We supply storage equipment to warehouse integrators, who build it into their own systems and sell it in their own colours.
They need a mobile robot that fetches and returns totes in double-deep racking, in halls where people also work.

1. Totes are 600 × 400 mm, 120 to 330 mm high and up to 30 kg, with no common handle or rim. They stand two deep on plain closed shelf boards, long side into the rack. The far one ends 1,250 mm from the aisle, and 100 mm is free beside each.
2. Shelves lie 400 to 4,000 mm above the floor, on both sides of the aisle.
3. One trip brings eight totes. None may slide off when the robot stops.
4. Aisles are 1,100 mm wide. At crossings the robot turns on the spot within a 2,000 mm circle. Pipes leave 4,800 mm of height.
5. It travels at 1.5 m/s and raises totes at 0.8 m/s, or faster.
6. Without totes it weighs 550 kg at most, for mezzanine floors.
7. It runs on 48 V, 6.5 hours on a charge, and recharges unattended at our posts. Their three sprung contacts stand 257 mm (minus), 295 mm (pilot) and 324 mm (plus) above the floor.
8. Floors are dry, flat within 4 mm over a 1.5 m square, and carry printed position codes.
9. It must be fit for assessment to ISO 3691-4. One person must be able to free a robot that has lost power, also with its load raised.
10. The integrators' fitters replace wheels, belts and rollers on site with hand tools.
11. We expect 300 a year, from a sheet-metal and machine shop. That volume pays for simple forming tools, not for hardened moulds, and assembly is by hand.
12. This is a middle-priced product: cost matters, but a robot that stands still costs the user more than a few extra parts.

## Design

**Eight totes and a 2 m turning circle**

The totes settle the outline first. Two stacks of four, one behind the other, would add 600 mm to a chassis that comes out 1,738 mm long, and 2,340 mm doesn't turn in 2,000. So I stack all eight behind one mast, at a pitch of 465 mm. A 330 mm tote then stands about 27 mm under the next cross beam. The top tote ends near 4.0 m, so the mast must be that tall anyway. With 4.8 m of headroom, a telescopic mast would only add rollers and play. I take two fixed columns.

The trays have 48 mm walls on three sides and lean back by 2°. I hold emergency braking to 1.2 m/s², or 0.12 g, against a friction of about 0.3.

Both chassis ends are arcs about the turning centre, midway between two driven wheels, and four casters stand at the corners. Over the bumpers the body is 968 mm wide, which leaves 66 mm on each side of the aisle.

**A tall mast on an uneven floor**

Sprung casters would let the mast rock: with casters 744 mm apart, 1 mm of travel moves the top by 4,330 / 744 = 5.8 mm. So the casters are rigid and the driven wheels are sprung. Each wheel sits on a swing arm with ±3° at a 190 mm lever, so ±10 mm for a floor of ±4 mm. The spring is compressed by 32 mm at 40 N/mm, which gives 1,277 N. Levers of 126.5 and 190 mm turn that into 850 N at the wheel, and the drive's own weight brings it to about 1 kN.

Fully loaded, the robot weighs about 857 kg. At 0.8 m/s² it needs 686 N, without rolling drag. Each wheel drive is rated for 32 N m, with a peak of 95, and I set it to 36 N m: 2 × 36 / 0.1 = 720 N. That takes a friction of 0.36 under the tyres. The 34 N left over don't cover the casters' drag, so a full robot gains speed more slowly.

**Reaching 1,250 mm from an 1,100 mm aisle**

The shelf boards are closed, so nothing can go under a tote, and with no common handle a hook has nothing to hold. Two arms go in beside the tote instead. Fingers fold behind it to pull, or in front of it to push. They meet it 72 to 81 mm above the deck, so a 120 mm tote works too.

The whole fork turns in the aisle. A two-stage arm would make it so long that it sweeps about 1,125 mm. Three stages of 500 mm allow plates of 662 mm and a sweep of 989 mm. At full reach the pulling fingers pass 1,284 mm into the rack, and the pushing ones set a tote's far end at 1,274 mm. The arms take 80 mm of the 100 beside a tote.

Each stage runs on a size 15 rail. One 400 W servo with a 10:1 reducer drives both arms by 30 mm belts, and 9 mm belts pass the motion on from stage to stage. Dragging a tote takes 30 × 9.81 × 0.3 = 88 N at the fingers, so 265 N at the first stage. The drive is rated for 600 N there, and I set it to 400 N. If one arm does all the work, its first narrow belt takes two thirds, 267 N, of about 585 N allowed. At the motor's peak of 1,800 N it would see 1,200 N, so these belts depend on the drive's setting.

A push against the rack must not lift a caster. The casters keep (5,758 − 2,000) N × 0.372 m = 1,398 N m, so outward force is limited to 1,350 N m over the arms' height. That is on a level floor: 4 mm under one side takes 5,758 × 4 / 744 = 31 N m per metre of the centre of mass's height, and only 48 are left, so the limit must be set anew once that height is worked out. The motor's peak could tip the robot, so this limit must be a safety-rated function, not a mere drive setting. The drive in the model has only STO, and one with a safe torque limit must replace it.

A gap of about 185 mm is left between deck and shelf. A sliding fork tray closes 150 mm of it. Two springs hold it out with 127 N against the tote's 88 N.

**Turning and lifting the fork**

A sealed crossed-roller ring, 210 mm outside, carries the fork. A 22-tooth pinion on the fork walks round a fixed 110-tooth pulley, and with a 20:1 reducer that makes 100:1. Fork and tote have about 7 kg m², so reaching 90°/s in 0.3 s takes some 37 N m. The drive is set to 100 N m.

For the lift, a screw would have to run 3.6 m at speed, and a chain would drip oil on totes. I use two steel-cord belts, 30 mm wide, on one cross shaft, which keeps the carriage level. Carriage, fork and tote come to about 120 kg, or 1.18 kN. The 1.5 kW servo with a 12:1 reducer gives 1.3 kN, and 1 m/s at 2,800 rpm.

Fork and tote, about 85 kg, stand 587 mm ahead of the load rollers: 489 N m. Over rollers 270 mm apart on two columns, that is 0.9 kN each, and the carriage's own overhang brings it to about 1.1 kN. The rollers are rated for 2 kN.

**What 300 a year pays for**

An extrusion die pays at once. Each 190 × 61 mm column has the roller channel, the belt's return, two cable ways and four screw ports in one 6063 section. Frame and carriage are welded from laser-cut plate and tube in S235, and the seats of mast, rollers and ring are machined after welding. Fork plates are 6061. Trays and panels are bent sheet. The trays and their brackets are aluminium, as in steel they would weigh 32 kg more. A 30 kg tote bends the brackets' ears to about 120 N/mm², and 5052 yields at 190. That is at rest; jolts and fatigue have still to be worked out. Beside a weld it yields at only about 80, so the welds between tray and bracket stay at least 30 mm away from the ears. The large covers are thermoformed ABS with 1° of draft in hollow tools and 3° on the deep head cover, and integrators can order them in their own colours. Motors, reducers, rails, belts, casters and sensors are bought.

**Power, cables and a dead robot**

The 48 V, 88 Ah battery stands above the rear deck, behind three contact bars at the post's heights. A camera at the turning centre reads the floor codes. Three cables climb a duct on one column, hang in an energy chain to the carriage, and lie in one loose turn under the swivel, which bends them without twisting.

There is a safety scanner and a bumper edge at each end, and there are three stop buttons. Wheels, lift, swivel and reach have brakes. On a dead robot, a service socket feeds 24 V to the wheel or lift brakes, and a raised fork sinks slowly against the shorted motor. A ratchet in the end of the lift shaft winds it up again, and two M10 screws lock the carriage to the columns.

Arms left in the rack would hold a dead robot there. So the reach shaft has a 6 mm hexagon socket in both ends, behind a hole in each side of the fork's cover, and one of them always faces the open aisle. From a ladder, a ratchet with a long bit brings the arms in with about four turns. The reach brake stays shut and slips at 1.3 × 10 = 13 N m. Tote, arms and tray springs take about 10 more. The brake's hold is checked before the robot runs again.

**Assembly and service**

Frame, casters and wheel drives come first, then the lift shaft and electrics. The mast is built lying down, raised and bolted, and its dowel holes are reamed in place. Covers and trays follow, then the fork from the bench, and the cable loop under the swivel last. With a side panel off, a wheel's screws are reached through a window in the side rail, and the wheel lifts out at the top. The lift belts are open-ended, and their clamp screws are reached from between the columns.

**Check against the brief**

1. Totes and reach: met on a level floor, 1,274 mm at the worse of pulling and pushing, as long as the robot stands within 24 mm of the aisle's middle.
2. Shelves: met, 400 to 4,000 mm, on both sides as the fork turns ±90°, with 24 and 26 mm to the buffers.
3. Eight totes: met, with a ninth on the fork. Their hold in an emergency stop is to be tested.
4. Room: met, with a 989 mm sweep, a 1,738 mm turning circle and 4,333 mm over the top screws.
5. Speed: met by calculation, 1.8 m/s and 1.0 m/s. Mast sway is to be tested.
6. Mass: missed. The parts add up to about 587 kg against 550. Thinner frame plates must save the other 37 kg. A base plate of 5 mm instead of 8 and decks of 8 mm instead of 10 save about 28 + 9 = 37 kg, which just does, but whatever the longer arms add must be saved as well. The frame's stiffness under the mast has to be worked out first. The push limit must then fall below (5,396 − 2,000) × 0.372 = 1,263 N m. With the arms at 4.14 m that is 305 N on a level floor, against 265 N for a tote plus the arms' own drag, so putting totes on the top shelves is to be tested.
7. Running time: met by calculation with a new pack, also in unbroken motion. 4.2 kWh lasts an estimated 8.1 hours at about 520 W, where 60 Ah would last 5.5. The battery has 88 Ah (520 × 6.5 / 48 / 0.8), to last 6.5 hours when it has aged to 80%. That has no margin, so the 520 W must be measured, and a higher draw needs a pack of more Ah. The hood has no room for a box larger than 23 litres, so the pack must hold 184 Wh per litre, which large prismatic cells allow. The post's contact heights are met, and its pilot opens the charge port with nobody there; docking is to be tested.
8. Floor: met for the driven wheels, with ±10 mm of travel. Missed for the reach to the top shelves: the casters are rigid, so 4 mm under one side still moves the mast's top by 4 × 5.8 = 23 mm, about the whole margin in reach. The top shelves are to be tested. Each stage needs 10 mm more stroke, 30 mm in all, and 10 mm more plate at the tail, since the fork's mouth clears the energy chain by only 6 mm as it turns. Rails, belts and idlers have to be worked out anew for that. Under one end, 4 mm also moves the arms 4 × 4,140 / 1,200 = 14 mm along the aisle, of the 20 free beside them. Stopping error, yaw and play must fit into the other 6, or the tote camera must correct the stop.
9. ISO 3691-4: to be assessed. Freeing a dead robot is provided for, also with the arms in the rack, and to be tested. The swivel can stay locked: even with longer plates the turned fork reaches 456 mm to a side, and the chassis 484.
10. Service: met for wheels and lift belts. Missed for the other belts, which are endless: the fork must be lifted off for the swivel's, and an arm taken apart for its own. None of them runs full circle, so they must be open-ended too, with longer clamps that come undone while the fork is on. At 90° only five teeth hold one end of the swivel's, which is to be tested. Missed also for the load rollers: the columns have no window, so the carriage must come out at the top. The rollers need bolts that draw out inward, and then leave past the cheek's end.
11. Volume and shop: met with simple tools. Large sheet blanks need their edges brushed by hand.
12. Price: not costed. Parts and shop work must be priced before release.

**Next steps**

1. Work out and draw the thinner frame plates, the longer arms, the open-ended fork belts, the load rollers' bolts and the reach drive's safe torque limit, which the model that follows still lacks.
2. Hold back its release until all of them are made.

design.py (build123d, millimetres) builds the pieces and their assembly, and ends with product, the parts list, where each made piece names the folder of its shop programs. Its other words: bodies: what moves as one, the first standing still; joins: how the copies of a body hold; joints: a tree, each at 0 in the pose drawn; stops: copies that meet at the end of a range; loops: pins that close a linkage; couples: gears, screws, belts and cables; followers: pushed along until they touch; rolls: how it runs on the floor; springs: their two ends; cables: drawn only; order: each copy with the way it comes from, and how far; show: about six seconds of the product at work; along: threaded on before the wire is fixed; carries: the load of its use; yearly: how many are made in a year; spec: the ratings, loads, sizes and flows of such a product; drives: what moves each axis; tools: tool points with their payload; tolerances: datums, sizes and fits that matter, by piece. Part 1 of 7:

FILE: design.py
"""Double-deep tote robot: a two-wheel chassis, a mast with eight trays, and a lifting, swivelling, telescopic fork.

Millimetres and degrees. +x is the fork end, and the origin lies on the floor under the drive axle.
Frame and mast pieces have that origin; the head has its own on the column tops, the carriage under
its beam, and the fork on top of its underframe.
"""

import functools
import math
from collections import defaultdict

from build123d import *

HEIGHT = 4330
SIDES = (-1, 1)
X, Y, Z = Vector(1, 0, 0), Vector(0, 1, 0), Vector(0, 0, 1)
CUT, KEEP = Mode.SUBTRACT, Mode.INTERSECT


def around(middle, size):
    return (middle - size / 2, middle + size / 2)


# ISO metric coarse threads
PITCH = {3: 0.5, 4: 0.7, 5: 0.8, 6: 1, 8: 1.25, 10: 1.5, 12: 1.75, 14: 2}
TAP_DRILL = {3: 2.5, 4: 3.3, 5: 4.2, 6: 5, 8: 6.8, 10: 8.5, 12: 10.2, 14: 12}
CLEAR = {3: 3.4, 4: 4.5, 5: 5.5, 6: 6.6, 8: 9, 10: 11, 12: 13.5}
CAP_HEAD = {3: 5.5, 4: 7, 5: 8.5, 6: 10, 8: 13, 10: 16, 12: 18, 14: 21}  # ISO 4762
BUTTON_HEAD = {3: (5.7, 1.65), 4: (7.6, 2.2), 5: (9.5, 2.75), 6: (10.5, 3.3), 8: (14, 4.4)}  # ISO 7380
SUNK_HEAD = 2.24  # ISO 10642, times the thread
BEARING_PRESS, SHAFT_PLAY = 0.02, 0.04  # N7 seats in aluminium, f7 shafts
BUTTON_HOLE = 22.3  # IEC 60947-5-1 panel hole
SENSOR_D, PATH_SENSOR_D, SENSOR_L, SENSOR_NUT_H = 12, 18, 45, 4  # barrel sensors M12 x 1 and M18 x 1
HTD = {5: (2.16, 1.6, 0.45, 6), 8: (3.6, 2.64, 1, 7)}  # ISO 13050 pulley grooves by pitch: depth, root radius, tip radius, flare

# Chassis outline: both ends are arcs about the turning centre
HALF_WIDTH, END_R, CORNER_R, CORNER_FLAT = 460, 845, 130, 30
SLOT_R, SLOT_CORNER_R = 775, 150
SKIRT_R, SKIRT_HALF, SKIRT_T, SKIRT_FLAT = 834, 313, 4, 10
HOUSE_X, HOUSE_Y = 508, 277
BASE_Z, FLOOR_Z = 34, 42
DECK_Z, LEDGE_Z, DECK_X = 118, 128, 480
SEAM_Z, SIDE_Z = 188, 246
REAR_SEAM, FRONT_SEAM = -394, 440
WALL, DRAFT, EDGE_R = 3, 1, 6  # ABS covers, formed in hollow tools
SKIN_T, RIM_GAP = 1.5, 0.1
EDGE_BREAK = 0.3  # on cut edges that a hand meets: brushed on sheet, milled on plate
LEAN = math.tan(math.radians(DRAFT))

# Frame
FRAME_Y, RAIL_T, WEB_T = 450, 6, 8
REAR_WEB_X, MID_WEB_X, FRONT_WEB_X = -376, -114, 424
SEAT_Z, SEAT_TOP, SEAT_Y = 156, 168, (270, 418)
MAST_WEB_Y, MAST_WEB_T, MOTOR_GAP = 282, 12, 64
WHEEL_BAY = (-108, 135, 258)
WELL_Z, WELL_HALF, WELL_X = 172, 338, -102
WELL_SCREWS = [(x + WEB_T / 2, s * 60, WELL_Z + SKIN_T) for x in (MID_WEB_X, FRONT_WEB_X) for s in SIDES]
WELL_HATCH_X, WELL_HATCH_HALF, WELL_LID_X, WELL_LID_HALF = (140, 402), 324, (120, 422), 332
WELL_LID_SCREWS = [(x, y) for x in (129, 412) for y in (-300, 0, 300)]
PANEL_SCREWS, PANEL_SCREW_Y, PANEL_TAB, PANEL_HEM_Y = (-280, 125, 410), 436, (30, 24), 413
WHEEL_WINDOW_D, PIVOT_WINDOW_D = 80, 24
LANES = (80, 262)
LANE_Z = 156

# Rear hood and front cover
HOOD_FRONT = -331
HOOD_WALL = 3.2
HUMP_TOP_HALF, HUMP_FOOT_HALF, HUMP_FOOT_Z, HOOD_EDGE_Z = 250, 275, 322, 285
DECK_SLOPE = math.degrees(math.atan2(HUMP_FOOT_Z - HOOD_EDGE_Z, HALF_WIDTH - HUMP_FOOT_HALF))
DECK_BUTTON_Y, DECK_BUTTON_X = 338, (-545, -490, -438)
DECK_BUTTONS = {-1: ("Stop button", "Reset button", "Key switch"), 1: ("Service socket", "Release switch", "Release button")}
BUTTON_PLATE_RIM, BUTTON_PLATE_T = 36, 2
CHARGE_HALF, CHARGE_Z, CHARGE_X, CHARGE_T = 97, (237, 343), -830, 15
CHARGE_BARS = ((324, 12), (295, 12), (257, 18))
BAR_HALF, BAR_T, BAR_SCREW_Y = 74, 6, 55
BAR_SCREWS, SLEEVE_D, SLEEVE_HEAD = [(s * BAR_SCREW_Y, z) for z, _ in CHARGE_BARS for s in SIDES], 8, (12, 4)
SLEEVE_L = CHARGE_T + 0.2  # longer than the faced block, so that the screw clamps metal only
CHARGE_SCREWS = [(s * 86, z) for s in SIDES for z in (275, 310)]
HATCH_X, HATCH_Z = (-508, -399), (190, 245)
HATCH_SCREWS = [(x, sum(HATCH_Z) / 2) for x in (HATCH_X[0] + 8, HATCH_X[1] - 8)]
LIGHT_Z, LIGHT_H, LIGHT_SWEEP, LIGHT_X, LIGHT_T = 209, 32, 58, 550, 3
LIGHT_WINDOW = (606, 33)  # where it starts, and its degrees round the corner
CROWN_X, NOSE_Z = 540, 231
SCOOP_Z, SCOOP_HALF = 221, 270
COVER_POSTS = [(x, s * y, SCOOP_Z) for x, y in ((505, 230), (735, 120)) for s in SIDES]

# Bumpers, scanners and casters
BUMPER_X, BUMPER_Z, BUMPER_LIP, BUMPER_T = 468, (68, 130), 12, 2.5
STRIP_X, STRIP_Z, STRIP_OUT = 490, (86, 118), 24
BUMPER_SCREW_Z, BUMPER_SCREW_X, BUMPER_SCREW_ANGLES = 123, 570, (-16, 0, 16)
BUMPER_LEAD = (528, 428, 102)
SCANNER_X, SCANNER_SCREW_Y, SCANNER_LEAD_Z, SCANNER_WINDOW = 806, 17, 142, ((-36, 36), (158, 182))
CASTER_X, CASTER_Y, CASTER_D, CASTER_TRAIL, CASTER_PLATE_T = 600, 372, 75, 20, 8
CASTER_HOLES = [(a * 33, b * 26) for a in SIDES for b in SIDES]

# Wheel drive and suspension
WHEEL_D, WHEEL_W, WHEEL_Y, WHEEL_RATIO = 200, 56, 412, 15
AXLE_Z = WHEEL_D / 2
ARM_Y, ARM_T, CHEEK_GAP = 369.5, 15, 17
PIVOT, TRAVEL_PIN, EAR = (190, 78), (300, 78), (175, 205)
ADJUST_PIVOT, ADJUST_PIN, ADJUST_LOCK = (398, 205), (353, 200), (402, 145)
ADJUST_SOCKET, SOCKET_SQUARE = (362, 128), 12.9  # ISO 1174 half-inch square drive
SWING = 3
PIN_D, PIN_HOLE = 11.95, 12.1
LUGS_Y, PIVOT_TUBE_D, PIVOT_END_PLAY = (353, 433), 36, 0.3  # the tyre runs between the two bushes
BUSH_BORE, BUSH_D, BUSH_L, BUSH_FLANGE, BUSH_PRESS = 16, 22, 20, (28, 3), 0.05  # ISO 2795
PIN_GRIP = CHEEK_GAP + 2 * WEB_T
ABSORBER_L = math.dist(EAR, ADJUST_PIN)
# The springs press each wheel down with 1000 N, and leave the casters the rest: with eight totes and the fork up they
# stay down under the wheel brakes' 720 N, and under the reach drive's limit at the highest pick.
SPRING_SEAT, COIL_OD, COIL_WIRE, COIL_FREE, COIL_RATE = 28, 46, 7, 154, 40
HUB_PILOT, HUB_SEAT, HUB_FLANGE_PCD, HUB_PCD = 90, 90.05, 112, 50

# Electrics: length, width and height, then centre x, y, and the angle
PLATE_X, PLATE_HALF, PLATE_T = (140, 416), 330, 6
PLATE_SCREWS = [(x, s * 318) for x in (345, 404) for s in SIDES]
WHEEL_DRIVE, LIFT_DRIVE, FORK_DRIVE = (150, 95, 35), (170, 100, 45), (110, 70, 26)
COMPUTER, SAFETY, CONVERTER, FORK_CONVERTER, TERMINALS = (150, 120, 50), (140, 70, 60), (130, 75, 35), (100, 46, 24), (44, 24, 20)
RESISTOR, BUSBAR, FUSE, CONTACTOR, ISOLATOR = (165, 40, 20), (80, 30, 35), (70, 30, 30), (54, 54, 60), (50, 50, 50)
EAR_OUT, EAR_T = 7, 3
PLATE_UNITS = [
    ("Wheel servo drive", WHEEL_DRIVE, (232, -275), 0), ("Wheel servo drive", WHEEL_DRIVE, (232, 275), 0),
    ("Lift servo drive", LIFT_DRIVE, (242, 168), 0), ("Main computer", COMPUTER, (232, 45), 0),
    ("Safety controller", SAFETY, (232, -70), 0), ("Converter", CONVERTER, (222, -168), 0),
    ("Brake resistor", RESISTOR, (385, 190), 90), ("Busbar block", BUSBAR, (385, -190), 90)]
BASE_UNITS = [("Main fuse", FUSE, (-438, -245), 90), ("Charge fuse", FUSE, (-438, 245), 90), ("Converter fuse", FUSE, (-402, -335), 90),
              ("Contactor", CONTACTOR, (-438, -160), 0), ("Contactor", CONTACTOR, (-438, -98), 0)]
ISOLATOR_AT = (-453, 160)
BOARD, BOARD_HOLES, BOARD_POST = (100, 70, 1.6), [(a * 45, b * 30) for a in SIDES for b in SIDES], 8
CHASSIS_BOARD, BOARD_CORNER_R = (372, 0), 2
BOARD_PLUGS = [(u * 16, v * 28) for v in (1, -1) for u in range(-2, 3)]
ANTENNA_AT = (475, -402, SIDE_Z - WALL)
CAMERA_HOLE, CAMERA_SCREW_X = 50, 40
BATTERY_X, BATTERY_HALF, BATTERY_H = (-715, -405), 185, 200
BEARER, BEARER_WALL, BEARER_X, BEARER_Y = 40, 5, (-712, -484), 194
BATTERY_SCREWS = [(x, s * BEARER_Y) for x in (-690, -510) for s in SIDES]
BRIDGE_X, BRIDGE_HALF, BRIDGE_T, BRIDGE_FRONT = (-720, -490), 218, 3, -385
BRIDGE_SCREWS = [(x, s * 238) for x in (-690, -510) for s in SIDES]

# Mast
MAST_X, MAST_FRONT, MAST_IN, MAST_OUT = -328, -138, 307, 368
CHANNEL_X, LIP_X, NOSE_Y, MAST_WALL = (-247, -186), -176, 346, 5
PORTS = [(-313, 321), (-313, 354), (-172, 357), (-152, 357)]
PORT_THREAD = 28
STOP_CHAMBER, SENSOR_CHAMBER, CHAMBER_WALL = ((-247, -236), (340, 363)), ((-323, -307), (330, 345)), 3  # cable ways
FOOT_T = 15
MAST_BOTTOM, MAST_TOP = SEAT_TOP + FOOT_T, 4178
FOOT_BOLTS, FOOT_HOLE = [(-350, 305), (-350, 385), (-126, 322), (-160, 398)], 14.5  # ISO 273 coarse, which takes up the mast's width
FOOT_DOWELS, FOOT_DOWEL = [(-350, 345), (-200, 402)], (10, 26)  # reamed through foot and seat when the mast is bolted down
BELT_WINDOW, SEAT_BRIDGE = ((-304, -208), (312, 386)), (-250, -226)  # the bridge keeps the stop lead off the pulley
BUFFER_D, BUFFER_H, BUFFER_AT, HEAD_BUFFER_AT = 20, 15, (-168, 292), (-152, 297.5)
LIFT_SENSOR_X, LIFT_SENSOR_GAP, SLOW_ZONE, LIMIT_PAST = -248, 2.5, 150, 6  # the cheek passes beside the sensors
SENSOR_BRACKET_X, SENSOR_BRACKET_Y, SENSOR_BRACKET_T, SENSOR_BRACKET_H = (-305, -281, -238), 275, 3, 30
SENSOR_BRACKET_SCREWS = [(-294, s * 8) for s in SIDES]
GROMMET_HOLE = 14  # where the lift sensors' leads pass the well and the head pan
DUCT_X, DUCT_OUT, DUCT_TOP, DUCT_WALL, CAP_Z = (-167, -120), 402, 2285, 3, (2215, 2330)
DUCT_SCREWS, DUCT_SCREW_Y, DUCT_BACK = (420, 1000, 1600, 2200), 356, 4
FORK_BUNDLE, BUNDLE_PITCH, BUNDLE_SQUEEZE = (8, 7, 6), 9, 0.5  # the fork's power, control and Ethernet cables
DUCT_CABLES, DUCT_PLUG_T = [(DUCT_X[0] + 9 + BUNDLE_PITCH * k, 10 - DUCT_OUT + 5 * k) for k in range(3)], 10
CAP_SCREWS = [(-350, z) for z in (2235, 2310)]
STOP_X, STOP_Z, STOP_HALF, STOP_OUT = -216, 1530, 35, 42
STOP_FACE, STOP_ROOT, STOP_FOOT, STOP_SCREW = 39, 82, 104, 95
LOCK_Z, LOCK_HOLE, LOCK_SCREW, LOCK_THREAD = STOP_Z + 45, 11, (10, 130), 20  # the carriage's service lock, under the button housings
STOP_LEAD, SENSOR_LEAD = (tuple(sum(span) / 2 for span in chamber) for chamber in (STOP_CHAMBER, SENSOR_CHAMBER))
STOP_OUTLET, MAST_LEAD_X, MAST_LEAD_Z, SENSOR_TAIL_Y = (STOP_LEAD[0], 299), (-324, -222), 148, -227

# Trays and cross beams
TRAYS, TRAY_PITCH, TRAY_TILT = 8, 465, 2
TRAY_X, TRAY_Z = -800, 403
TRAY_L, TRAY_HALF, TRAY_H, TRAY_T = 573, 217, 48, 2
TRAY_PLANE = Plane((TRAY_X, 0, TRAY_Z)).rotated((0, -TRAY_TILT, 0))
TRAY_SCREWS = [(u, s * 195) for u in (60, 390) for s in SIDES]
TRAY_BOSS_D, TRAY_SPIGOT_D = 20, 14
BEAM_W, BEAM_H, BEAM_Z, GROOVE_PITCH = 30, 90, 360, 30
BEAM_PLATE_T, BEAM_TAB, BEAM_THREAD = 8, 55, 20
BEAM_X = MAST_X + BEAM_W / 2
BRACKET_HALF, BRACKET_TIP, BRACKET_EAR = 118, 135, 168
BRACKET_T, BRACKET_SCREW_Y = 2.5, 130

# Head, from the column tops
HEAD_X, HEAD_HALF_X, HEAD_HALF_Y = -238, 116, 408
HEAD_DRAFT = 3  # too deep for a hollow tool, the cover is formed over a raised one
HEAD_LEAN = math.tan(math.radians(HEAD_DRAFT))
HEAD_BOTTOM, HEAD_SHOULDER, HEAD_TOP = -102, 121, HEIGHT - MAST_TOP
HEAD_CROWN_HALF, HEAD_CROWN_R, HEAD_CHIN_R, HEAD_CHIN_Y = 377, 28, 90, 305
HEAD_NOTCH_HALF, HEAD_CHIN_W = 68, 38
LID_T, LID_HALF, LID_Z = 2, 368, -38
HEAD_WINDOW = (120, 680)
HEAD_BEAM_H, HEAD_BEAM_HALF, HEAD_BEAM_WALL, HEAD_BEAM_ROOF, HEAD_LIPS = 107, 392, 5, 8, (-304, -184)
LID_SCREWS = [(HEAD_X + a * 45, s * 356) for a in SIDES for s in SIDES]
PAN_SCREWS, PAN_HALF, PAN_NOTCH = [(x, s * 250) for x in (-314, -160) for s in SIDES], 286, (40, 20)

# Servo motors: flange, shaft, stator length, length of the brake
WHEEL_MOTOR, LIFT_MOTOR, SWIVEL_MOTOR, REACH_MOTOR = (80, 19, 115, 38), (110, 19, 150, 45), (60, 14, 85, 32), (60, 14, 85, 32)
ENCODER_L, WHEEL_BOX_L, SWIVEL_BOX_L, SWIVEL_BOX_PCD, SWIVEL_PILOT = 26, 95, 75, 70, 50

# Lift: HTD 8M belts on 32-tooth pulleys
LIFT_X, LIFT_SHAFT_Z, LIFT_SHAFT_D, LIFT_SHAFT_Y, LIFT_RATIO = -258, 102, 25, (-384, 410), 12
CRANK_SOCKET, CRANK_PILOT = 17, (13, 20)  # a half-inch square in the shaft's left end, for winding the fork up by hand
LIFT_TEETH, LIFT_PITCH, LIFT_PULLEY_D, LIFT_BELT_T, LIFT_BELT_W, LIFT_BELT_Y = 32, 8, 80.1, 2.6, 30, 345
LIFT_KEY, LIFT_KEYS_Y = (8, 7, 36), (-362, 0, 362)  # DIN 6885 A
LIFT_BOX, LIFT_FOOT_T = 120, 12
LIFT_BOX_SCREWS = [(LIFT_X + a * 45, b * 74) for a in SIDES for b in SIDES]
FLANGE_BOLT, FLANGE_HOLE, FLANGE_SCREW, FLANGE_T = 49.5, 16, 14, 13  # UCFL205
IDLER_Z, IDLER_AXLE_D, TENSION_Y = 50, 19.99, around(LIFT_BELT_Y, 58)  # the axle stands still, and is g6
LOWEST_PICK, HIGHEST_PICK = 400, 4000

# Carriage, from the underside of its beam
CARRIAGE_Z = 1180
CHEEK_X, CHEEK_T, CHEEK_H = (-256, -136), 12, 345
CHEEK_LEDGE_X = -190  # ahead of it the cheek's top is cut down for the head buffer
CROSS_X, CROSS_H = (-186, -136), 50  # 12 clear of a 600 tote on its tray
BOOM, BOOM_Y, BOOM_END, BOOM_CAP_T, GUSSET_X = 40, 180, 515, 4, (20, 150)
STRAP_L, STRAP_H = 76, 42
PLATFORM_Z, PLATFORM_T, PLATFORM_X = CROSS_H + BOOM, 12, 225
ROLLER_D, ROLLER_Z, SIDE_ROLLER_D, SIDE_ROLLER_Z, ROLLER_PLAY = 60, (38, 308), 18, (20, 325), 0.5
ECCENTRIC_D, ROLLER_STUD, SIDE_BUSH, SIDE_ROLLER_W = 16, (12, 22), (12, 3), 11  # each roller is set to its column by an eccentric
CHEEK_Y = around(MAST_IN - ROLLER_PLAY - SIDE_ROLLER_D / 2, CHEEK_T)
ROLLER_X = sum(CHANNEL_X) / 2
ANCHOR_Z, ANCHOR_L, ANCHOR_T, CLAMP_T = 145, 130, 20, 15  # the path sensors look over the anchors at the trays
CLAMP_SCREWS, CLAMP_HEEL, CLAMP_SQUEEZE, CLAMP_RELIEF = [(y, s * 32) for y in (262, 282) for s in SIDES], 252, 0.3, 6
CLIP_LOOP, CLIP_OFF, BOOM_CLIP_X, BOOM_CLIP_Z = (24, 9.5), (17, 6), 150, 10  # cable clips
CHAIN_X, CHAIN_H, CHAIN_R, CHAIN_END_L, CHAIN_LOOP_Z, CHAIN_ENDS = (-131, -79), 20, 63, 45, 800, (2280, 1350)
CHAIN_BRACKET_T, CHAIN_SCREW_X, CHAIN_SCREW_Z = 6, -126.5, (10, 30)

# Swivel: RU148G crossed-roller ring, HTD 8M belt
SWIVEL_X, SWIVEL_MOTOR_X, SWIVEL_RANGE, SWIVEL_STOP, SWIVEL_RATIO = 370, 749.3, 90, 95, 20
RING_D, RING_H, RING_PCD, RING_HOLES, RING_RECESS = (90, 147, 210), 25, (115, 187), 12, 2
HUB_D, HUB_T, HUB_SPIGOT, HUB_DOWEL = 134, 11, 5, (6, 20)
FIXED_TEETH, PINION_TEETH, FIXED_D, PINION_D, FIXED_H = 110, 22, 278.7, 54.65, 24
PINION_FLANGE, PINION_SCREW_PCD = (62, 2), 34
SWIVEL_BELT_Z, SWIVEL_PITCH, SWIVEL_BELT_T = (3, 23), 8, 2.6
FIXED_SCREW_R, FIXED_SCREW_ANGLES = 120, (0, 60, 120, 240, 300)
PRESS_HALF, PRESS_SCREW_ANGLE, PRESS_T, PRESS_H = 20, 6, 8, 30
BORE_D, SWIVEL_TAKE_UP = 80, (-3, 2)
GUARD_X, GUARD_HALF, GUARD_DROP, GUARD_FOOT = (640, 790), 74, 42, 20
GUARD_SCREWS = [(x, s * 86) for x in (660, 764) for s in SIDES]
# The fork's cables lie in one loose turn under the ring, between a clamp on the platform and one that turns with the fork.
CABLE_CLAMP, CABLE_CLAMP_SCREW = (12, 46, 11), 18
LOOP_START, LOOP_END, LOOP_R = (-105, -125), (-26, -52), 100  # from the swivel's axis
LOOP_POSTS, LOOP_POST_L, LOOP_ARM_HALF, LOOP_ARM_T = [(LOOP_END[0], s * 13) for s in SIDES], 50, 8, 3
LOOP_PAN_X, LOOP_PAN_HALF, LOOP_PAN_DROP = (-165, 140), 155, 25
LOOP_PAN_SCREWS = [(x, s * y) for x, y in ((-135, 95), (130, 140)) for s in SIDES]

# Fork, from the top of its underframe
UNDERFRAME_T, WALL_REBATE = 10, 2
FORK_RISE = RING_H - RING_RECESS + HUB_T + UNDERFRAME_T
FORK_Z = CARRIAGE_Z + PLATFORM_Z + FORK_RISE
SHELL_Z, BEVEL_Z, SHELL_HALF, BEVEL_HALF, SHELL_X, NOSE_R = (-26, 282), (77, 115), 304, 323, -3, 446
MOUTH_HALF, BACK_X, BACK_HALF = 283, 711, 262
SIDE_WALL_X, SIDE_WALL_T = (14, 694), 8
UNDERFRAME_HALF, UNDERFRAME_R = 300, 436
WALL_SCREWS, SHELL_SCREWS = (100, 230, 360, 490, 620), (60, 350, 640)
BACK_SCREWS = [(BACK_X + 16, s * y) for s in SIDES for y in (80, 220)]
STAGE_X, STAGE_HALF, STAGE_T, INNER_T, STAGE_Z, STROKE = (14, 676), 76, 5, 6, 199, 500
SERVO_RELIEF = (100, -24)  # cut from the middle plate's nose, where the inner plate bows out under a tote
GUIDE_H, GUIDE_RAIL, GUIDE_BLOCK, GUIDE_HOLES, GUIDE_THREAD = 16, (15, 10), (42, 32), (20, 25), 4  # MGN15C
SPOT_FACE_D, SPOT_FACE = 6.5, INNER_T - STAGE_T  # on both faces of the inner plate, which serves either arm: the blocks' screws stay short of their threads' ends
INNER_FACE = 225
FACE_Y = [INNER_FACE + k * (STAGE_T + GUIDE_H) for k in (3, 2, 1, 0)]  # inner faces of the wall and the three stages
RAIL_X, RAIL_PITCH, RAIL_SCREWS = (16, 674), 40, (45, 165, 285, 405, 485, 565)
WALL_RAIL_SCREWS = sorted(RAIL_SCREWS + (85, 125, 205))  # the wall's rail has a screw in every hole where its blocks stand at full reach
BLOCKS_X, INNER_BLOCKS_X = (540, 650), (540, 613)
REACH_X, REACH_Z, REACH_IDLER_X, REACH_RATIO, REACH_BOX = 676, 33, 41, 10, 66
REACH_SHAFT_D, REACH_JOURNAL_D, REACH_KEY, REACH_KEYS_Y = 15, 12.01, (5, 5, 40), (-262, 0, 262)
REACH_SOCKET, REACH_PILOT, REACH_ACCESS_D = (6.05, 8), (6.2, 11), 10  # a 6 mm hexagon in both ends, for winding the arms in by hand
REACH_BEARING, REACH_FLANGE, REACH_SEAT_D = (12, 24, 6), (26.5, 1.5), 24.02  # F6901 on a k6 journal
REACH_TEETH, REACH_D, REEVE_TEETH, REEVE_D, BELT_T, BELT_OFF = 24, 37.1, 18, 27.5, 2, 2.5  # HTD 5M
REACH_BELT_W, REEVE_BELT_W, REACH_HUB_L = 30, 9, 15  # one reach belt alone bears the drive's peak of 1800 N
REEVE_X, REEVE_Z, REEVE_SLOT = (31, 661), 48, (50, 616)  # a whole number of belt teeth lies between anchor and grip
TAKE_UP, REACH_STUD, REEVE_STUD = (-1, 4), (10, 24), (5, 13)  # the nose idlers stand in slots
GRIP, GRIP_IN, GRIP_SCREWS, GRIP_SCREW_Z, GRIP_SLOT = (60, 14, 16), 11, (-25, -9, 9, 25), -7, 9.5
GRIP_X, ANCHOR_X, ANCHOR_SCREWS, SPACER_L, SPACER_T = 594, 83, GRIP_SCREWS[:2], 26, 19
CONNECT_W, CONNECT_HOLES = 26, [(s * 6.5, z) for s in SIDES for z in (-68, -20)]
SHOE, SHOE_AHEAD, SHOE_SCREW_Z, JAW_T = (40, 40, 20), 10, 7.5, 10  # a reach belt's clamp stands ahead of its connecting plate's middle
JAW_SCREWS, JAW_STEP_OFF, JAW_GROOVE_R = [(s * 12, y) for s in SIDES for y in (-34, -24)], 2, 1.5
STOPPER_D, STOPPER_H, STOPPER_Z = 10, 12, 100
FINGER_X, FINGER_T, FINGER_L, FINGER_Y, FINGER_Z, FINGER_OFF = (32, 650), 8, 108, 237.5, -52, 7.5
SERVO, SERVO_SCREWS, SHOULDER_T, SERVO_SHAFT = (40, 15, 32), ((14, 15), (34, -3)), 12, 5
SHOULDER_SCREWS_Z, FINGER_PIVOT_D, FINGER_PLAY = (-10, 12), 9, 0.15
FINGER_SPAN = FINGER_T + 2 * (FINGER_PLAY + SHOULDER_T)
SERVO_BACK = FINGER_SPAN / 2 + 0.5
LINER_T, LINER_TOP = 2, 120
LINER_SCREWS, LINER_SCREW_Y, LINER_TAIL_SCREW = (60, 225, 390), 242, (209, 100)
TOTE_GUIDE, TOTE_GUIDE_X, TOTE_GUIDE_Z, TOTE_GUIDE_SCREWS = 20, (24, 150, 620), 76, (180, 390, 600)  # they centre a 400 tote within 5
ARM_CHAIN, ARM_CHAIN_R, ARM_CHAIN_END_L, ARM_CHAIN_SCREWS = (8, 8.7), 18, 24, (11, 19)
ARM_CHAINS = [((630, 32), (630, 68)), ((630, 32), (630, 68)), ((630, -22.5), (545, -58.5))]  # the fixed and the moving end in each gap
TROUGH, TROUGH_WALL, TROUGH_L = 12, 1.5, {"Long": 500, "Short": 300}
RISER, RISER_Y, RISER_SCREWS = (15, 40), 130, (90, 250, 450)
SLIDE_SCREWS, SLIDE_BLOCKS_X, SLIDE_STROKE, SLIDE_SPARE = (70, 190, 270, 390), (221, 431), 150, 10
FORK_TRAY_X, FORK_TRAY_HALF, FORK_TRAY_T = (20, 642), 220, 3
BACKSTOP_Y, BACKSTOP_H, LUG_Y, LUG_H, RIB_Y, RIB_H = (45, 105), 45, (115, 195), 27, (232, 286), 20
GUSSET_START, GUSSET_Y, GUSSET_CLEAR, RELIEF_W = 562, 268, 4, 6  # where the ribs grow out of the tray's sides, round the belt shoes
# The tray is drawn home, and stopped when out, by two buffers each way. They take its 0.4 J at 530 mm/s in 3 mm, with 270 N each.
TRAY_BUFFER, DRAW_BUFFER_Z, STOP_BUFFER_Z, TRAY_PIN, TRAY_PIN_Y = (15, 15, 4, 8), 70, 34, (6, 45), 155
FORK_TRAY_Z = RISER[1] + GUIDE_H
# The two springs hold the tray out with 127 N, against the 88 N drag of a 30 kg tote, and pull with 237 N at home.
PULL_Y, PULL_Z, PULL_POST_X, PULL_POST_D, PULL_OD, PULL_WIRE, PULL_FREE = 185, 38, 45, 12, 26, 2.5, 262
FORK_DRIVES, FORK_BOARD, FORK_CONVERTER_AT, TERMINALS_AT = [(555, -62), (555, 62)], (150, 0), (272, 72), (440, 72)
FORK_CLIPS, CLIP_POST = [(440, 0), (300, -18), (622, 90)], 40  # where the cables pass
TOTE_CAMERA_X, CAMERA_SCREW_Y = 34, 30
TOTE_SENSOR, SENSOR_LOOP = (200, -70), 22
SWIVEL_SENSOR, SWIVEL_SENSOR_OUT = (SWIVEL_X - FIXED_SCREW_R, 0), 0.5  # 1.5 over the press block, and 9.5 over the pulley
PATH_SENSOR, PATH_SENSOR_OUT = (257, 92), 6  # looks ahead of an arm's outer two plates
ARM_SENSOR, ARM_SENSOR_GAP, FLAG, FLAG_SCREW_Z = (666, 235), 2.5, (20, 44, 2), 16  # sees a flag on the last stage's tail
ARM_BRACKET_Y, ARM_BRACKET_H, ARM_BRACKET_SCREWS = (178, 204), 46, [(188, ARM_SENSOR[1] + s * 15) for s in SIDES]
DECK_HEIGHT = FORK_Z + FORK_TRAY_Z + FORK_TRAY_T

# The lift runs from buffer to buffer, 24 and 26 past the end picks. Sensors mark a slow zone and a limit at each end
LIFT_RANGE = (SEAT_TOP + BUFFER_H - CARRIAGE_Z, MAST_TOP - CHEEK_H - CARRIAGE_Z)
CHEEK_ENDS = (LOWEST_PICK - DECK_HEIGHT + CARRIAGE_Z, HIGHEST_PICK - DECK_HEIGHT + CARRIAGE_Z + CHEEK_H)
LIFT_SENSORS_Z = [z + s * past for s, z in zip(SIDES, CHEEK_ENDS) for past in (-SLOW_ZONE, LIMIT_PAST)]


# ---------------------------------------------------------------- features

def polar(r, angle, centre=(0, 0)):
    return (centre[0] + r * math.cos(math.radians(angle)), centre[1] + r * math.sin(math.radians(angle)))


def circle_of(count, pcd, start=0, centre=(0, 0)):
    return [polar(pcd / 2, start + 360 * k / count, centre) for k in range(count)]


def along(point, way, across=None):
    """The place whose z axis points that way."""
    return Location(Plane(origin=point, z_dir=way, x_dir=across))


def outline(points):
    """A face through corners (u, v) or (u, v, radius); "arc" before a point makes it the middle of an arc."""
    spots, legs = [p if p == "arc" else Vector(*p[:2]) for p in points], []
    for k, point in enumerate(points):
        if point == "arc":
            continue
        if points[k - 1] == "arc":
            legs.append(("via", spots[k]))
        elif len(point) > 2 and point[2]:
            back, on = (spots[k - 1] - spots[k]).normalized(), (spots[(k + 1) % len(spots)] - spots[k]).normalized()
            half = math.acos(back.dot(on)) / 2
            run, rise = point[2] / math.tan(half), point[2] / math.sin(half) - point[2]
            legs += [("to", spots[k] + back * run), ("via", spots[k] + (back + on).normalized() * rise), ("to", spots[k] + on * run)]
        else:
            legs.append(("to", spots[k]))
    edges, here, via = [], legs[0][1], None
    for kind, spot in legs[1:] + legs[:1]:
        if kind == "via":
            via = spot
        elif (spot - here).length > 1e-6:
            edges.append(Edge.make_three_point_arc(here, via, spot) if via is not None else Edge.make_line(here, spot))
            here, via = spot, None
    return Face(Wire(edges))


def oblong(u, v, r=0):
    return outline([(u[0], v[0], r), (u[1], v[0], r), (u[1], v[1], r), (u[0], v[1], r)])


def disc(centre, d):
    return Face(Wire.make_circle(d / 2, Plane((*centre, 0))))


def slotted(centre, d, travel):
    """A slot in which a round of d moves along u."""
    return hull([(centre[0] + u, centre[1], d / 2) for u in travel])


def both(half):
    return (-half, half)


def mirrored(points):
    """Corners on the side v > 0, completed by their mirror image."""
    return points + [p if p == "arc" else (p[0], -p[1], *p[2:]) for p in reversed(points)]


def strip(points, t, r):
    """The section of a bent sheet: points follow one face, the metal lies on their left, r is the inside radius."""
    spots = [Vector(*p) for p in points]
    lefts = [Z.cross((b - a).normalized()) for a, b in zip(spots, spots[1:])]
    face, back = [tuple(spots[0])[:2]], [tuple(spots[0] + lefts[0] * t)[:2]]
    for spot, a, b in zip(spots[1:], lefts, lefts[1:]):
        turns_left = a.cross(b).Z > 0
        face.append((spot.X, spot.Y, r + t * turns_left))
        back.append((*tuple(spot + (a + b) * (t / (1 + a.dot(b))))[:2], r + t * (not turns_left)))
    return outline(face + [tuple(spots[-1])[:2], tuple(spots[-1] + lefts[-1] * t)[:2]] + back[::-1])


def hull(circles):
    """The face that a band makes round circles (u, v, radius), listed anticlockwise."""
    normals = []
    for a, b in zip(circles, circles[1:] + circles[:1]):
        heading = math.degrees(math.atan2(b[1] - a[1], b[0] - a[0]))
        normals.append(heading - math.degrees(math.acos((a[2] - b[2]) / math.dist(a[:2], b[:2]))))
    points = []
    for k, (u, v, r) in enumerate(circles):
        start, sweep = normals[k - 1], (normals[k] - normals[k - 1]) % 360
        points += [polar(r, start, (u, v)), "arc", polar(r, start + sweep / 2, (u, v)), polar(r, start + sweep, (u, v))]
    return outline(points)


def on_plane(plane, sketch, span, mode=Mode.ADD):
    extrude(plane.offset(span[0]) * sketch, amount=span[1] - span[0], dir=plane.z_dir, mode=mode)


def along_x(sketch, span, mode=Mode.ADD):
    """Extrudes a sketch in (y, z)."""
    on_plane(Plane.YZ, sketch, span, mode)


def along_y(sketch, span, mode=Mode.ADD):
    """Extrudes a sketch in (x, z)."""
    on_plane(Plane.XZ, sketch, (-span[1], -span[0]), mode)


def along_z(sketch, span, mode=Mode.ADD):
    on_plane(Plane.XY, sketch, span, mode)


def block(x, y, z, mode=Mode.ADD):
    with Locations((sum(x) / 2, sum(y) / 2, sum(z) / 2)):
        Box(abs(x[1] - x[0]), abs(y[1] - y[0]), abs(z[1] - z[0]), mode=mode)


def bosses(points, way, d, length, mode=Mode.ADD):
    with Locations(*[along(p, way) for p in points]):
        Cylinder(d / 2, length, align=(Align.CENTER, Align.CENTER, Align.MIN), mode=mode)


def holes(points, way, d, depth):
    bosses(points, way, d, depth, CUT)


def blind_threads(points, way, d, depth):
    """Tapped holes, drilled three pitches deeper than their threads."""
    holes(points, way, d, depth)
    holes(points, way, TAP_DRILL[d], depth + 3 * PITCH[d])


def countersinks(points, way, d, depth):
    holes(points, way, CLEAR[d], depth)
    with Locations(*[along(p, way) for p in points]):
        Cone(SUNK_HEAD * d / 2, d / 2, (SUNK_HEAD - 1) * d / 2, align=(Align.CENTER, Align.CENTER, Align.MIN), mode=CUT)


def turned(profile, mode=Mode.ADD):
    """Revolves corners (radius, z) about z."""
    revolve(Plane.XZ * outline(profile), Axis.Z, mode=mode)


def at_x(x, points):
    return [(x, y, z) for y, z in points]


def at_y(y, points):
    return [(x, y, z) for x, z in points]


def at_z(z, points):
    return [(x, y, z) for x, y in points]


def flange(plane, a, b, angle, corners, t, r):
    """Bends a flange from the edge a to b of a panel that lies on its left; a positive angle folds toward the plane's z.
    The flange's corners run from (0, 0), at b, along the bend and outward. Gives the flange's plane."""
    a, b, up = plane.from_local_coords(a), plane.from_local_coords(b), plane.z_dir
    back = (a - b).normalized()
    hinge = Axis(b + up * (t + r if angle > 0 else -r), back if angle > 0 else -back)
    revolve(Face(Wire.make_polygon([a, b, b + up * t, a + up * t])), hinge, abs(angle))
    turn = lambda v: v.rotate(Axis((0, 0, 0), hinge.direction), abs(angle))
    leaf = Plane(origin=hinge.position + turn(b - hinge.position), x_dir=back, z_dir=turn(up))
    on_plane(leaf, outline(corners), (0, t))
    return leaf


def lip(plane, a, b, angle, height, t, r, corner=2):
    """A plain flange as long as its edge."""
    length = math.dist(a, b)
    return flange(plane, a, b, angle, [(0, 0), (length, 0), (length, height, corner), (0, height, corner)], t, r)


def break_edges(sheet, t, size, where=lambda spot: True):
    """Breaks the cut edges on both sides of a sheet or plate t thick, but for its round holes; size 0 leaves them as cut.
    Where no program mills them, the flat blank is brushed"""
    def is_side(face):
        spot = face.closest_points(face.position_at(0.5, 0.5))[0]
        inward = face.normal_at(spot) * -t
        return sheet.is_inside(spot + inward * 0.9) and not sheet.is_inside(spot + inward * 1.1)
    if size:
        edges = [edge for face in sheet.faces() if is_side(face) for edge in face.edges()]
        chamfer([edge for edge in edges if edges.count(edge) == 1 and not edge.is_closed and where(edge.center())], size)


def end_sweep(radius=END_R, corner=CORNER_R):
    """Half the angle of a chassis end's main arc."""
    reach = math.hypot(radius - corner, CORNER_FLAT)
    return math.degrees(math.asin((HALF_WIDTH - corner) / reach) - math.atan2(CORNER_FLAT, radius - corner))


def corner_centre(radius=END_R, corner=CORNER_R):
    sweep = end_sweep(radius, corner)
    return polar(CORNER_FLAT, sweep + 90, polar(radius - corner, sweep))


def end_curve(out=0, end=1, radius=END_R, corner=CORNER_R):
    """A chassis end from the side y < 0 round to the side y > 0, offset outward by out; end is -1 for the rear."""
    sweep, centre = end_sweep(radius, corner), corner_centre(radius, corner)
    half = [polar(radius + out, sweep), polar(corner + out, sweep, centre), "arc", polar(corner + out, (sweep + 90) / 2, centre), polar(corner + out, 90, centre)]
    near = [half[4], "arc", half[3], half[1], half[0]]
    points = [p if p == "arc" else (p[0], -p[1]) for p in near] + ["arc", (radius + out, 0)] + half
    return [p if p == "arc" else (end * p[0], p[1]) for p in points]


def end_plan(start, out=0, end=1, radius=END_R, corner=CORNER_R):
    return outline([(start, -HALF_WIDTH - out), *end_curve(out, end, radius, corner), (start, HALF_WIDTH + out)])


def drafted(plan, bottom, top):
    """Walls that lean in by the draft; plan(inset) is their outline, true at z = SEAM_Z."""
    loft([Pos(0, 0, z) * plan((z - SEAM_Z) * LEAN) for z in (bottom, top)], ruled=True)


def sharp_edges(part, above):
    """The edges at which two faces meet outward at 20 degrees or more."""
    found = []
    for edge in part.edges():
        spot = edge.position_at(0.5)
        faces = [f for f in part.faces() if any(edge.is_same(e) for e in f.edges())]
        if spot.Z > above and len(faces) == 2:
            a, b = (f.normal_at(spot) for f in faces)
            if a.get_angle(b) > 20 and not part.is_inside(spot + (a - b).normalized() * 0.3):
                found.append(edge)
    return found


# ---------------------------------------------------------------- formed covers
# Each body takes an inset: 0 gives the outside, which a hollow tool has, and the wall's thickness the inside, which a raised tool has.

RUN_OUT, SHELL_WASTE = 15, 160  # the fork shell is formed long, so that its thin corners are sawn off
SAW_D, SAW_W, SAW_OFF = 100, 16, 26  # the side cutter for windows, and how far its axis stays from the wall


def hood_plan(inset):
    slant, r = inset * math.tan(math.radians(22.5)), 12 - inset
    chamfer_end = HALF_WIDTH - (HOOD_FRONT - REAR_SEAM)
    near = [(HOOD_FRONT - inset, -chamfer_end + slant, r), (REAR_SEAM - slant, -HALF_WIDTH + inset, r)]
    return outline(near + end_curve(-inset, -1) + [(x, -y, r) for x, y, r in reversed(near)])


@functools.cache
def hood_body(inset):
    top, bottom = TRAY_Z + 30, SEAM_Z - RUN_OUT
    flank = (HUMP_FOOT_HALF - HUMP_TOP_HALF) / (TRAY_Z - HUMP_FOOT_Z)
    fall = math.tan(math.radians(DECK_SLOPE))
    side_in, deck_in = inset * math.hypot(1, flank), inset * math.hypot(1, fall)
    foot_y = HUMP_FOOT_HALF - (side_in - flank * deck_in) / (1 - flank * fall)
    deck = lambda y: HUMP_FOOT_Z - (y - HUMP_FOOT_HALF) * fall - deck_in
    half = [(500, 0), (500, deck(500)), (foot_y, deck(foot_y), 20 + inset), (HUMP_FOOT_HALF - side_in - (top - HUMP_FOOT_Z) * flank, top)]
    with BuildPart() as hood:
        drafted(lambda lean: hood_plan(inset + lean), bottom, top)
        along_x(outline(half + [(-p[0], *p[1:]) for p in reversed(half)]), (-900, 0), KEEP)
        split(bisect_by=TRAY_PLANE.offset(-inset), keep=Keep.BOTTOM)
        shoulders = [e for e in hood.faces().sort_by(Axis.Z)[-1].edges() if abs(e.center().Y) > 200 and e.length > 300]
        fillet(shoulders, 14 - inset)
        fillet(sharp_edges(hood.part, bottom + 1), EDGE_R - inset)
    return hood.part


def cover_windows(end):
    """Each window as the side cutter's path, the window's bottom and top, and the way out: the corner lights',
    and at the rear those of the charging block and the hatch."""
    windows = []
    for s in SIDES:
        corner = [polar(CORNER_R + SAW_OFF, 90 - k * LIGHT_WINDOW[1] / 2, corner_centre()) for k in range(3)]
        start, *arc = [(end * x, s * y) for x, y in [(LIGHT_WINDOW[0], HALF_WIDTH + SAW_OFF)] + corner]
        windows.append((Wire([Edge.make_line(start, arc[0]), Edge.make_three_point_arc(*arc)]), around(LIGHT_Z, SAW_W), s * Y))
    if end < 0:
        charge = [(2 - END_R - SAW_OFF, s * (CHARGE_HALF - 39)) for s in SIDES]
        hatch = [(sum(HATCH_X) / 2 + s, -HALF_WIDTH - SAW_OFF - 7) for s in SIDES]
        windows += [(Wire([Edge.make_line(*charge)]), CHARGE_Z, -X), (Wire([Edge.make_line(*hatch)]), (HATCH_Z[0] + 8, HATCH_Z[1] - 6), -Y)]
    return windows


def cut_windows(end):
    for path, span, _ in cover_windows(end):
        along_z(Face(path.offset_2d(SAW_D / 2)), span, CUT)


def deck_spot(x, s):
    return Vector(x, s * DECK_BUTTON_Y, HUMP_FOOT_Z - (DECK_BUTTON_Y - HUMP_FOOT_HALF) * math.tan(math.radians(DECK_SLOPE)))


DECK_NORMALS = {s: Z.rotate(Axis.X, -s * DECK_SLOPE) for s in SIDES}
HATCH_PLANE = Plane((0, -HALF_WIDTH, SEAM_Z), x_dir=X, z_dir=(-Y).rotate(Axis.X, -DRAFT))


def hatch_spot(x, z, out=0):
    return HATCH_PLANE.from_local_coords((x, z - SEAM_Z, out))


def tray_spots(height):
    return [TRAY_PLANE.from_local_coords((u, y, height)) for u, y in TRAY_SCREWS]


def make_rear_hood():
    with BuildPart() as hood:
        add(hood_body(0))
        add(hood_body(HOOD_WALL), mode=CUT)
        split(bisect_by=Plane.XY.offset(SEAM_Z))
        cut_windows(-1)
        holes([hatch_spot(x, z, 1) for x, z in HATCH_SCREWS], -HATCH_PLANE.z_dir, CLEAR[3], HOOD_WALL + 2)
        for s, out in DECK_NORMALS.items():
            holes([deck_spot(x, s) + out for x in DECK_BUTTON_X], -out, BUTTON_HOLE, HOOD_WALL + 2)
        holes(tray_spots(1), -TRAY_PLANE.z_dir, TRAY_BOSS_D + 1, HOOD_WALL + 2)
    return hood.part


def cover_plan(inset):
    r = 9 - inset
    return outline([(FRONT_SEAM + inset, -HALF_WIDTH + inset, r), *end_curve(-inset), (FRONT_SEAM + inset, HALF_WIDTH - inset, r)])


@functools.cache
def front_body(inset):
    bottom, top = SEAM_Z - RUN_OUT, SIDE_Z - inset
    fall = (SIDE_Z - NOSE_Z) / (END_R - CROWN_X)
    scoop = [(SCOOP_HALF, SCOOP_Z - inset), (SCOOP_HALF + 120, SCOOP_Z + 40 - inset)]
    with BuildPart() as cover:
        drafted(lambda lean: cover_plan(inset + lean), bottom, top + 5)
        along_y(outline([(400, 0), (900, 0), (900, top - (900 - CROWN_X) * fall), (CROWN_X, top, 400), (400, top)]), both(500), KEEP)
        along_x(outline(scoop + [(-y, z) for y, z in reversed(scoop)]), (400, 950), CUT)
        fillet(sharp_edges(cover.part, bottom + 1), EDGE_R - inset)
    return cover.part


def make_front_cover():
    with BuildPart() as cover:
        add(front_body(0))
        add(front_body(WALL), mode=CUT)
        split(bisect_by=Plane.XY.offset(SEAM_Z))
        cut_windows(1)
        holes([(x, y, z + 1) for x, y, z in COVER_POSTS], -Z, 7, WALL + 2)
    return cover.part

@functools.cache
def head_body(inset):
    bottom, top, shoulder = HEAD_BOTTOM - RUN_OUT * bool(inset), HEAD_TOP - LID_T - inset, HEAD_SHOULDER - inset
    half = lambda size, z: size - inset - (z - HEAD_BOTTOM) * HEAD_LEAN
    end = [(half(HEAD_HALF_Y, bottom), bottom), (half(HEAD_HALF_Y, shoulder), shoulder, 12 - inset), (HEAD_CROWN_HALF + 1 - inset, shoulder, 5 + inset), (HEAD_CROWN_HALF - inset, top, 8 - inset)]
    side = [(half(HEAD_HALF_X, bottom), bottom), (half(HEAD_HALF_X, top), top, HEAD_CROWN_R - inset)]
    with BuildPart() as head:
        along_x(outline(end + [(-p[0], *p[1:]) for p in reversed(end)]), around(HEAD_X, 300))
        along_y(outline([(HEAD_X + p[0], *p[1:]) for p in side] + [(HEAD_X - p[0], *p[1:]) for p in reversed(side)]), both(500), KEEP)
        fillet(sharp_edges(head.part, bottom + 1), EDGE_R - inset)
    return head.part


def chin(side):
    """What is trimmed from a lower corner of the head cover, in (y, z)."""
    centre = (HEAD_CHIN_Y, HEAD_BOTTOM + HEAD_CHIN_R)
    points = [polar(HEAD_CHIN_R, -90, centre), "arc", polar(HEAD_CHIN_R, -45, centre), polar(HEAD_CHIN_R, 0, centre), (450, centre[1]), (450, HEAD_BOTTOM - 30), (HEAD_CHIN_Y, HEAD_BOTTOM - 30)]
    return outline([p if p == "arc" else (side * p[0], p[1]) for p in points])


def head_window():
    return oblong(around(HEAD_X, HEAD_WINDOW[0]), around(0, HEAD_WINDOW[1]), 12)


def make_head_cover():
    with BuildPart() as cover:
        add(head_body(0))
        add(head_body(WALL), mode=CUT)
        for side in SIDES:
            along_x(chin(side), around(HEAD_X, 300), CUT)
        along_z(head_window(), (HEAD_TOP - 10, HEAD_TOP), CUT)
        holes(at_z(HEAD_TOP, LID_SCREWS), -Z, 7, 10)
    return cover.part


def chin_section():
    centre = (HEAD_CHIN_Y, HEAD_BOTTOM + HEAD_CHIN_R)
    sweep = math.degrees(math.acos((MAST_OUT + 2 - HEAD_CHIN_Y) / HEAD_CHIN_R))
    top, middle, foot = (polar(HEAD_CHIN_R, -k * sweep / 2, centre) for k in range(3))
    return outline([(MAST_OUT, foot[1]), foot, "arc", middle, top, (top[0], -2), (MAST_OUT, -2)])


def make_head_chin():
    """Carries the cover's round corner in to the column; a bonded piece of its own"""
    with BuildPart() as piece:
        along_x(chin_section(), around(0, HEAD_CHIN_W))
    return piece.part


def shell_flank(inset, run_out=RUN_OUT):
    """The shell's left side in (y, z), from the bottom up."""
    bottom, top, drop = SHELL_Z[0] - run_out, SHELL_Z[1] - inset, inset / 4
    return [(BEVEL_HALF + (BEVEL_Z[0] - bottom) * LEAN - inset, bottom), (BEVEL_HALF - inset, BEVEL_Z[0] - drop, 8 - inset),
            (SHELL_HALF + (top - BEVEL_Z[1]) * LEAN - inset, BEVEL_Z[1] - drop, 5 + inset), (SHELL_HALF - inset, top)]


@functools.cache
def shell_body(inset):
    flank = shell_flank(inset)
    bottom, top = flank[0][1], flank[-1][1]
    def plan(z):
        lean = inset + (z - SHELL_Z[0]) * LEAN
        nose = [polar(NOSE_R - lean, angle, (SWIVEL_X, 0)) for angle in (-64, 0, 64)]
        return Pos(0, 0, z) * outline([(lean - SHELL_WASTE, -400), nose[0], "arc", *nose[1:], (lean - SHELL_WASTE, 400)])
    with BuildPart() as shell:
        loft([plan(bottom - 1), plan(top + 1)], ruled=True)
        along_x(outline(flank + [(-p[0], *p[1:]) for p in reversed(flank)]), (-2 * SHELL_WASTE, 900), KEEP)
        fillet([e for e in sharp_edges(shell.part, bottom + 1) if e.center().Z < top - 0.5], 7 - inset)
        fillet(shell.faces().sort_by(Axis.Z)[-1].edges(), EDGE_R - inset)
    return shell.part


def shell_opening():
    """What is routed from the top."""
    return outline(mirrored([(-25, MOUTH_HALF), (BACK_X - 3, MOUTH_HALF, 40)]))


SIDE_WALL_Y = FACE_Y[0] + SIDE_WALL_T / 2
SHELL_SPOTS = [(x, s * SIDE_WALL_Y, SHELL_Z[1]) for x in SHELL_SCREWS for s in SIDES]


def make_fork_shell():
    with BuildPart() as shell:
        add(shell_body(0))
        add(shell_body(WALL), mode=CUT)
        along_z(shell_opening(), (SHELL_Z[1] - 2 * WALL, SHELL_Z[1]), CUT)
        block((SHELL_X + WALL, 900), both(400), SHELL_Z, KEEP)
        holes(SHELL_SPOTS, -Z, 5.5, WALL)
        for s in SIDES:
            holes([(REACH_X, s * (BEVEL_HALF + 5), REACH_Z)], -s * Y, REACH_ACCESS_D, 25)
    return shell.part


def make_shell_lip():
    """Bonded to each open end of the shell."""
    *flank, top = shell_flank(0, 0)
    with BuildPart() as lip:
        along_x(outline([(MOUTH_HALF, SHELL_Z[0]), *flank, (*top, EDGE_R), (MOUTH_HALF, SHELL_Z[1])]), around(0, WALL))
    return lip.part


# ---------------------------------------------------------------- welded frame

HOUSE_END = (math.sqrt(SKIRT_R ** 2 - SKIRT_HALF ** 2), SKIRT_HALF)
CHEEK_OFF = (CHEEK_GAP + WEB_T) / 2


def ears(size, centre, turn):
    """The two screws of a boxed unit."""
    return [polar(s * (size[0] / 2 + EAR_OUT), turn, centre) for s in SIDES]


def make_base_plate(edge=EDGE_BREAK):
    bay = [(WHEEL_BAY[1], FRAME_Y), (WHEEL_BAY[1], WHEEL_BAY[2], 10), (WHEEL_BAY[0] + 2, WHEEL_BAY[2], 10), (WHEEL_BAY[0] + 2, FRAME_Y)]
    far = [HOUSE_END, (HOUSE_X, HOUSE_Y, SKIRT_T), (HOUSE_X, FRAME_Y), *bay, (-HOUSE_X, FRAME_Y), (-HOUSE_X, HOUSE_Y, SKIRT_T), (-HOUSE_END[0], HOUSE_END[1])]
    near = [(p[0], -p[1], *p[2:]) for p in reversed(far)]
    t = FLOOR_Z - BASE_Z
    with BuildPart() as plate:
        along_z(outline(far + ["arc", (-SKIRT_R, 0)] + near + ["arc", (SKIRT_R, 0)]), (0, t))
        holes([(0, 0, 0)], Z, CAMERA_HOLE, t)
        holes(at_z(0, LIFT_BOX_SCREWS), Z, 8, t)
        holes([(a * SCANNER_X, b * SCANNER_SCREW_Y, 0) for a in SIDES for b in SIDES], Z, 14, t)
        holes(at_z(0, PLATE_SCREWS), Z, 5, t)
        holes(at_z(0, [(s * CAMERA_SCREW_X, 0) for s in SIDES] + [p for _, *unit in BASE_UNITS for p in ears(*unit)]), Z, 4, t)
        break_edges(plate.part, t, edge)
        if edge:  # the holes' rims on the underside; those of the threads are deburred by hand
            chamfer([rim.edge() for rim in plate.faces().sort_by(Axis.Z)[0].inner_wires()], edge)
    return plate.part


def isolator_screws():
    return ears(ISOLATOR, ISOLATOR_AT, 0)


def make_side_rail():
    low, high = SEAM_Z - 2, SIDE_Z - SKIN_T
    with BuildPart() as rail:
        along_y(outline([(-HOUSE_X, BASE_Z), (HOUSE_X, BASE_Z), (HOUSE_X, low, 4), (FRONT_SEAM - 8, low, 4), (FRONT_SEAM - 8, high, 4),
                         (REAR_WEB_X, high, 4), (REAR_WEB_X, low, 4), (-HOUSE_X, low, 4)]), around(0, RAIL_T))
        along_y(oblong(around(LIFT_X, 140), around(LIFT_SHAFT_Z, 94), 15), both(RAIL_T), CUT)
        along_y(disc((0, AXLE_Z), WHEEL_WINDOW_D) + disc(PIVOT, PIVOT_WINDOW_D), both(RAIL_T), CUT)
        holes(at_y(-RAIL_T, isolator_screws()), Y, 4, 2 * RAIL_T)
    return rail.part


def make_panel_tab():
    """Welded from below inside the side rail; takes a side panel's screw from above."""
    with BuildPart() as tab:
        along_z(oblong(around(0, PANEL_TAB[0]), (FRAME_Y - PANEL_TAB[1], FRAME_Y)), (-RAIL_T, 0))
        holes([(0, PANEL_SCREW_Y, 0)], -Z, 5, RAIL_T)
    return tab.part


def cross_web(top):
    """A web in (y, z) across the frame; top gives its upper corners on the side y > 0, from outside in."""
    along_x(outline([(-FRAME_Y, FLOOR_Z), (FRAME_Y, FLOOR_Z), *top, *[(-p[0], *p[1:]) for p in reversed(top)]]), (0, WEB_T))


LANE_NOTCH = [(LANES[1], WELL_Z), (LANES[1], LANE_Z - 20, 6), (LANES[0], LANE_Z - 20, 6), (LANES[0], WELL_Z)]


def make_rear_web():
    with BuildPart() as web:
        along_x(outline([(MOTOR_GAP, FLOOR_Z), (FRAME_Y, FLOOR_Z), (FRAME_Y, SEAT_Z), (LANES[1], SEAT_Z), (LANES[1], LANE_Z - 24, 6), (MOTOR_GAP, LANE_Z - 24, 6)]), around(0, WEB_T))
    return web.part


def make_middle_web():
    with BuildPart() as web:
        cross_web([(FRAME_Y, SEAT_Z), (LANES[1], SEAT_Z), *LANE_NOTCH[1:]])
        blind_threads([(WEB_T / 2, y, WELL_Z) for _, y, _ in WELL_SCREWS[:2]], -Z, 5, 10)
    return web.part


def make_front_web():
    with BuildPart() as web:
        cross_web([(FRAME_Y, WELL_Z), *LANE_NOTCH])
        blind_threads([(WEB_T / 2, y, WELL_Z) for _, y, _ in WELL_SCREWS[2:]], -Z, 5, 10)
    return web.part


def make_bearing_web():
    span = around(0, MAST_WEB_T)
    with BuildPart() as web:
        block((REAR_WEB_X + WEB_T, MID_WEB_X), span, (FLOOR_Z, SEAT_Z))
        along_y(oblong(MAST_LEAD_X, (MAST_LEAD_Z - 6, SEAT_Z + 8), 5), span, CUT)
        holes([(LIFT_X, span[0], LIFT_SHAFT_Z)], Y, 46, MAST_WEB_T)
        holes([(LIFT_X + s * FLANGE_BOLT, span[0], LIFT_SHAFT_Z) for s in SIDES], Y, FLANGE_SCREW, MAST_WEB_T)
    return web.part


def make_mast_seat():
    """Both seats are faced to one plane when the frame is welded."""
    span, window_y = around(0, SEAT_TOP - SEAT_Z), (BELT_WINDOW[1][0] - 2, BELT_WINDOW[1][1])
    with BuildPart() as seat:
        along_z(oblong((REAR_WEB_X, MID_WEB_X + WEB_T), SEAT_Y, 4), span)
        for x in ((PORTS[0][0] - 11, SEAT_BRIDGE[0]), (SEAT_BRIDGE[1], BELT_WINDOW[0][1])):
            along_z(oblong(x, window_y, 8), span, CUT)
        along_z(hull([(*PORTS[2], 10), (*PORTS[3], 10)]), span, CUT)
        for spots, d in ((FOOT_BOLTS, 12), (FOOT_DOWELS, FOOT_DOWEL[0]), ([BUFFER_AT], 6), ([STOP_OUTLET], 11)):
            holes(at_z(span[0], spots), Z, d, 2 * span[1])
    return seat.part


def make_wheel_house(edge=EDGE_BREAK):
    with BuildPart() as house:
        along_z(strip([HOUSE_END, (HOUSE_X, HOUSE_Y), (HOUSE_X, FRAME_Y)], SKIRT_T, SKIRT_T), around(0, DECK_Z - FLOOR_Z))
        break_edges(house.part, SKIRT_T, edge)
    return house.part
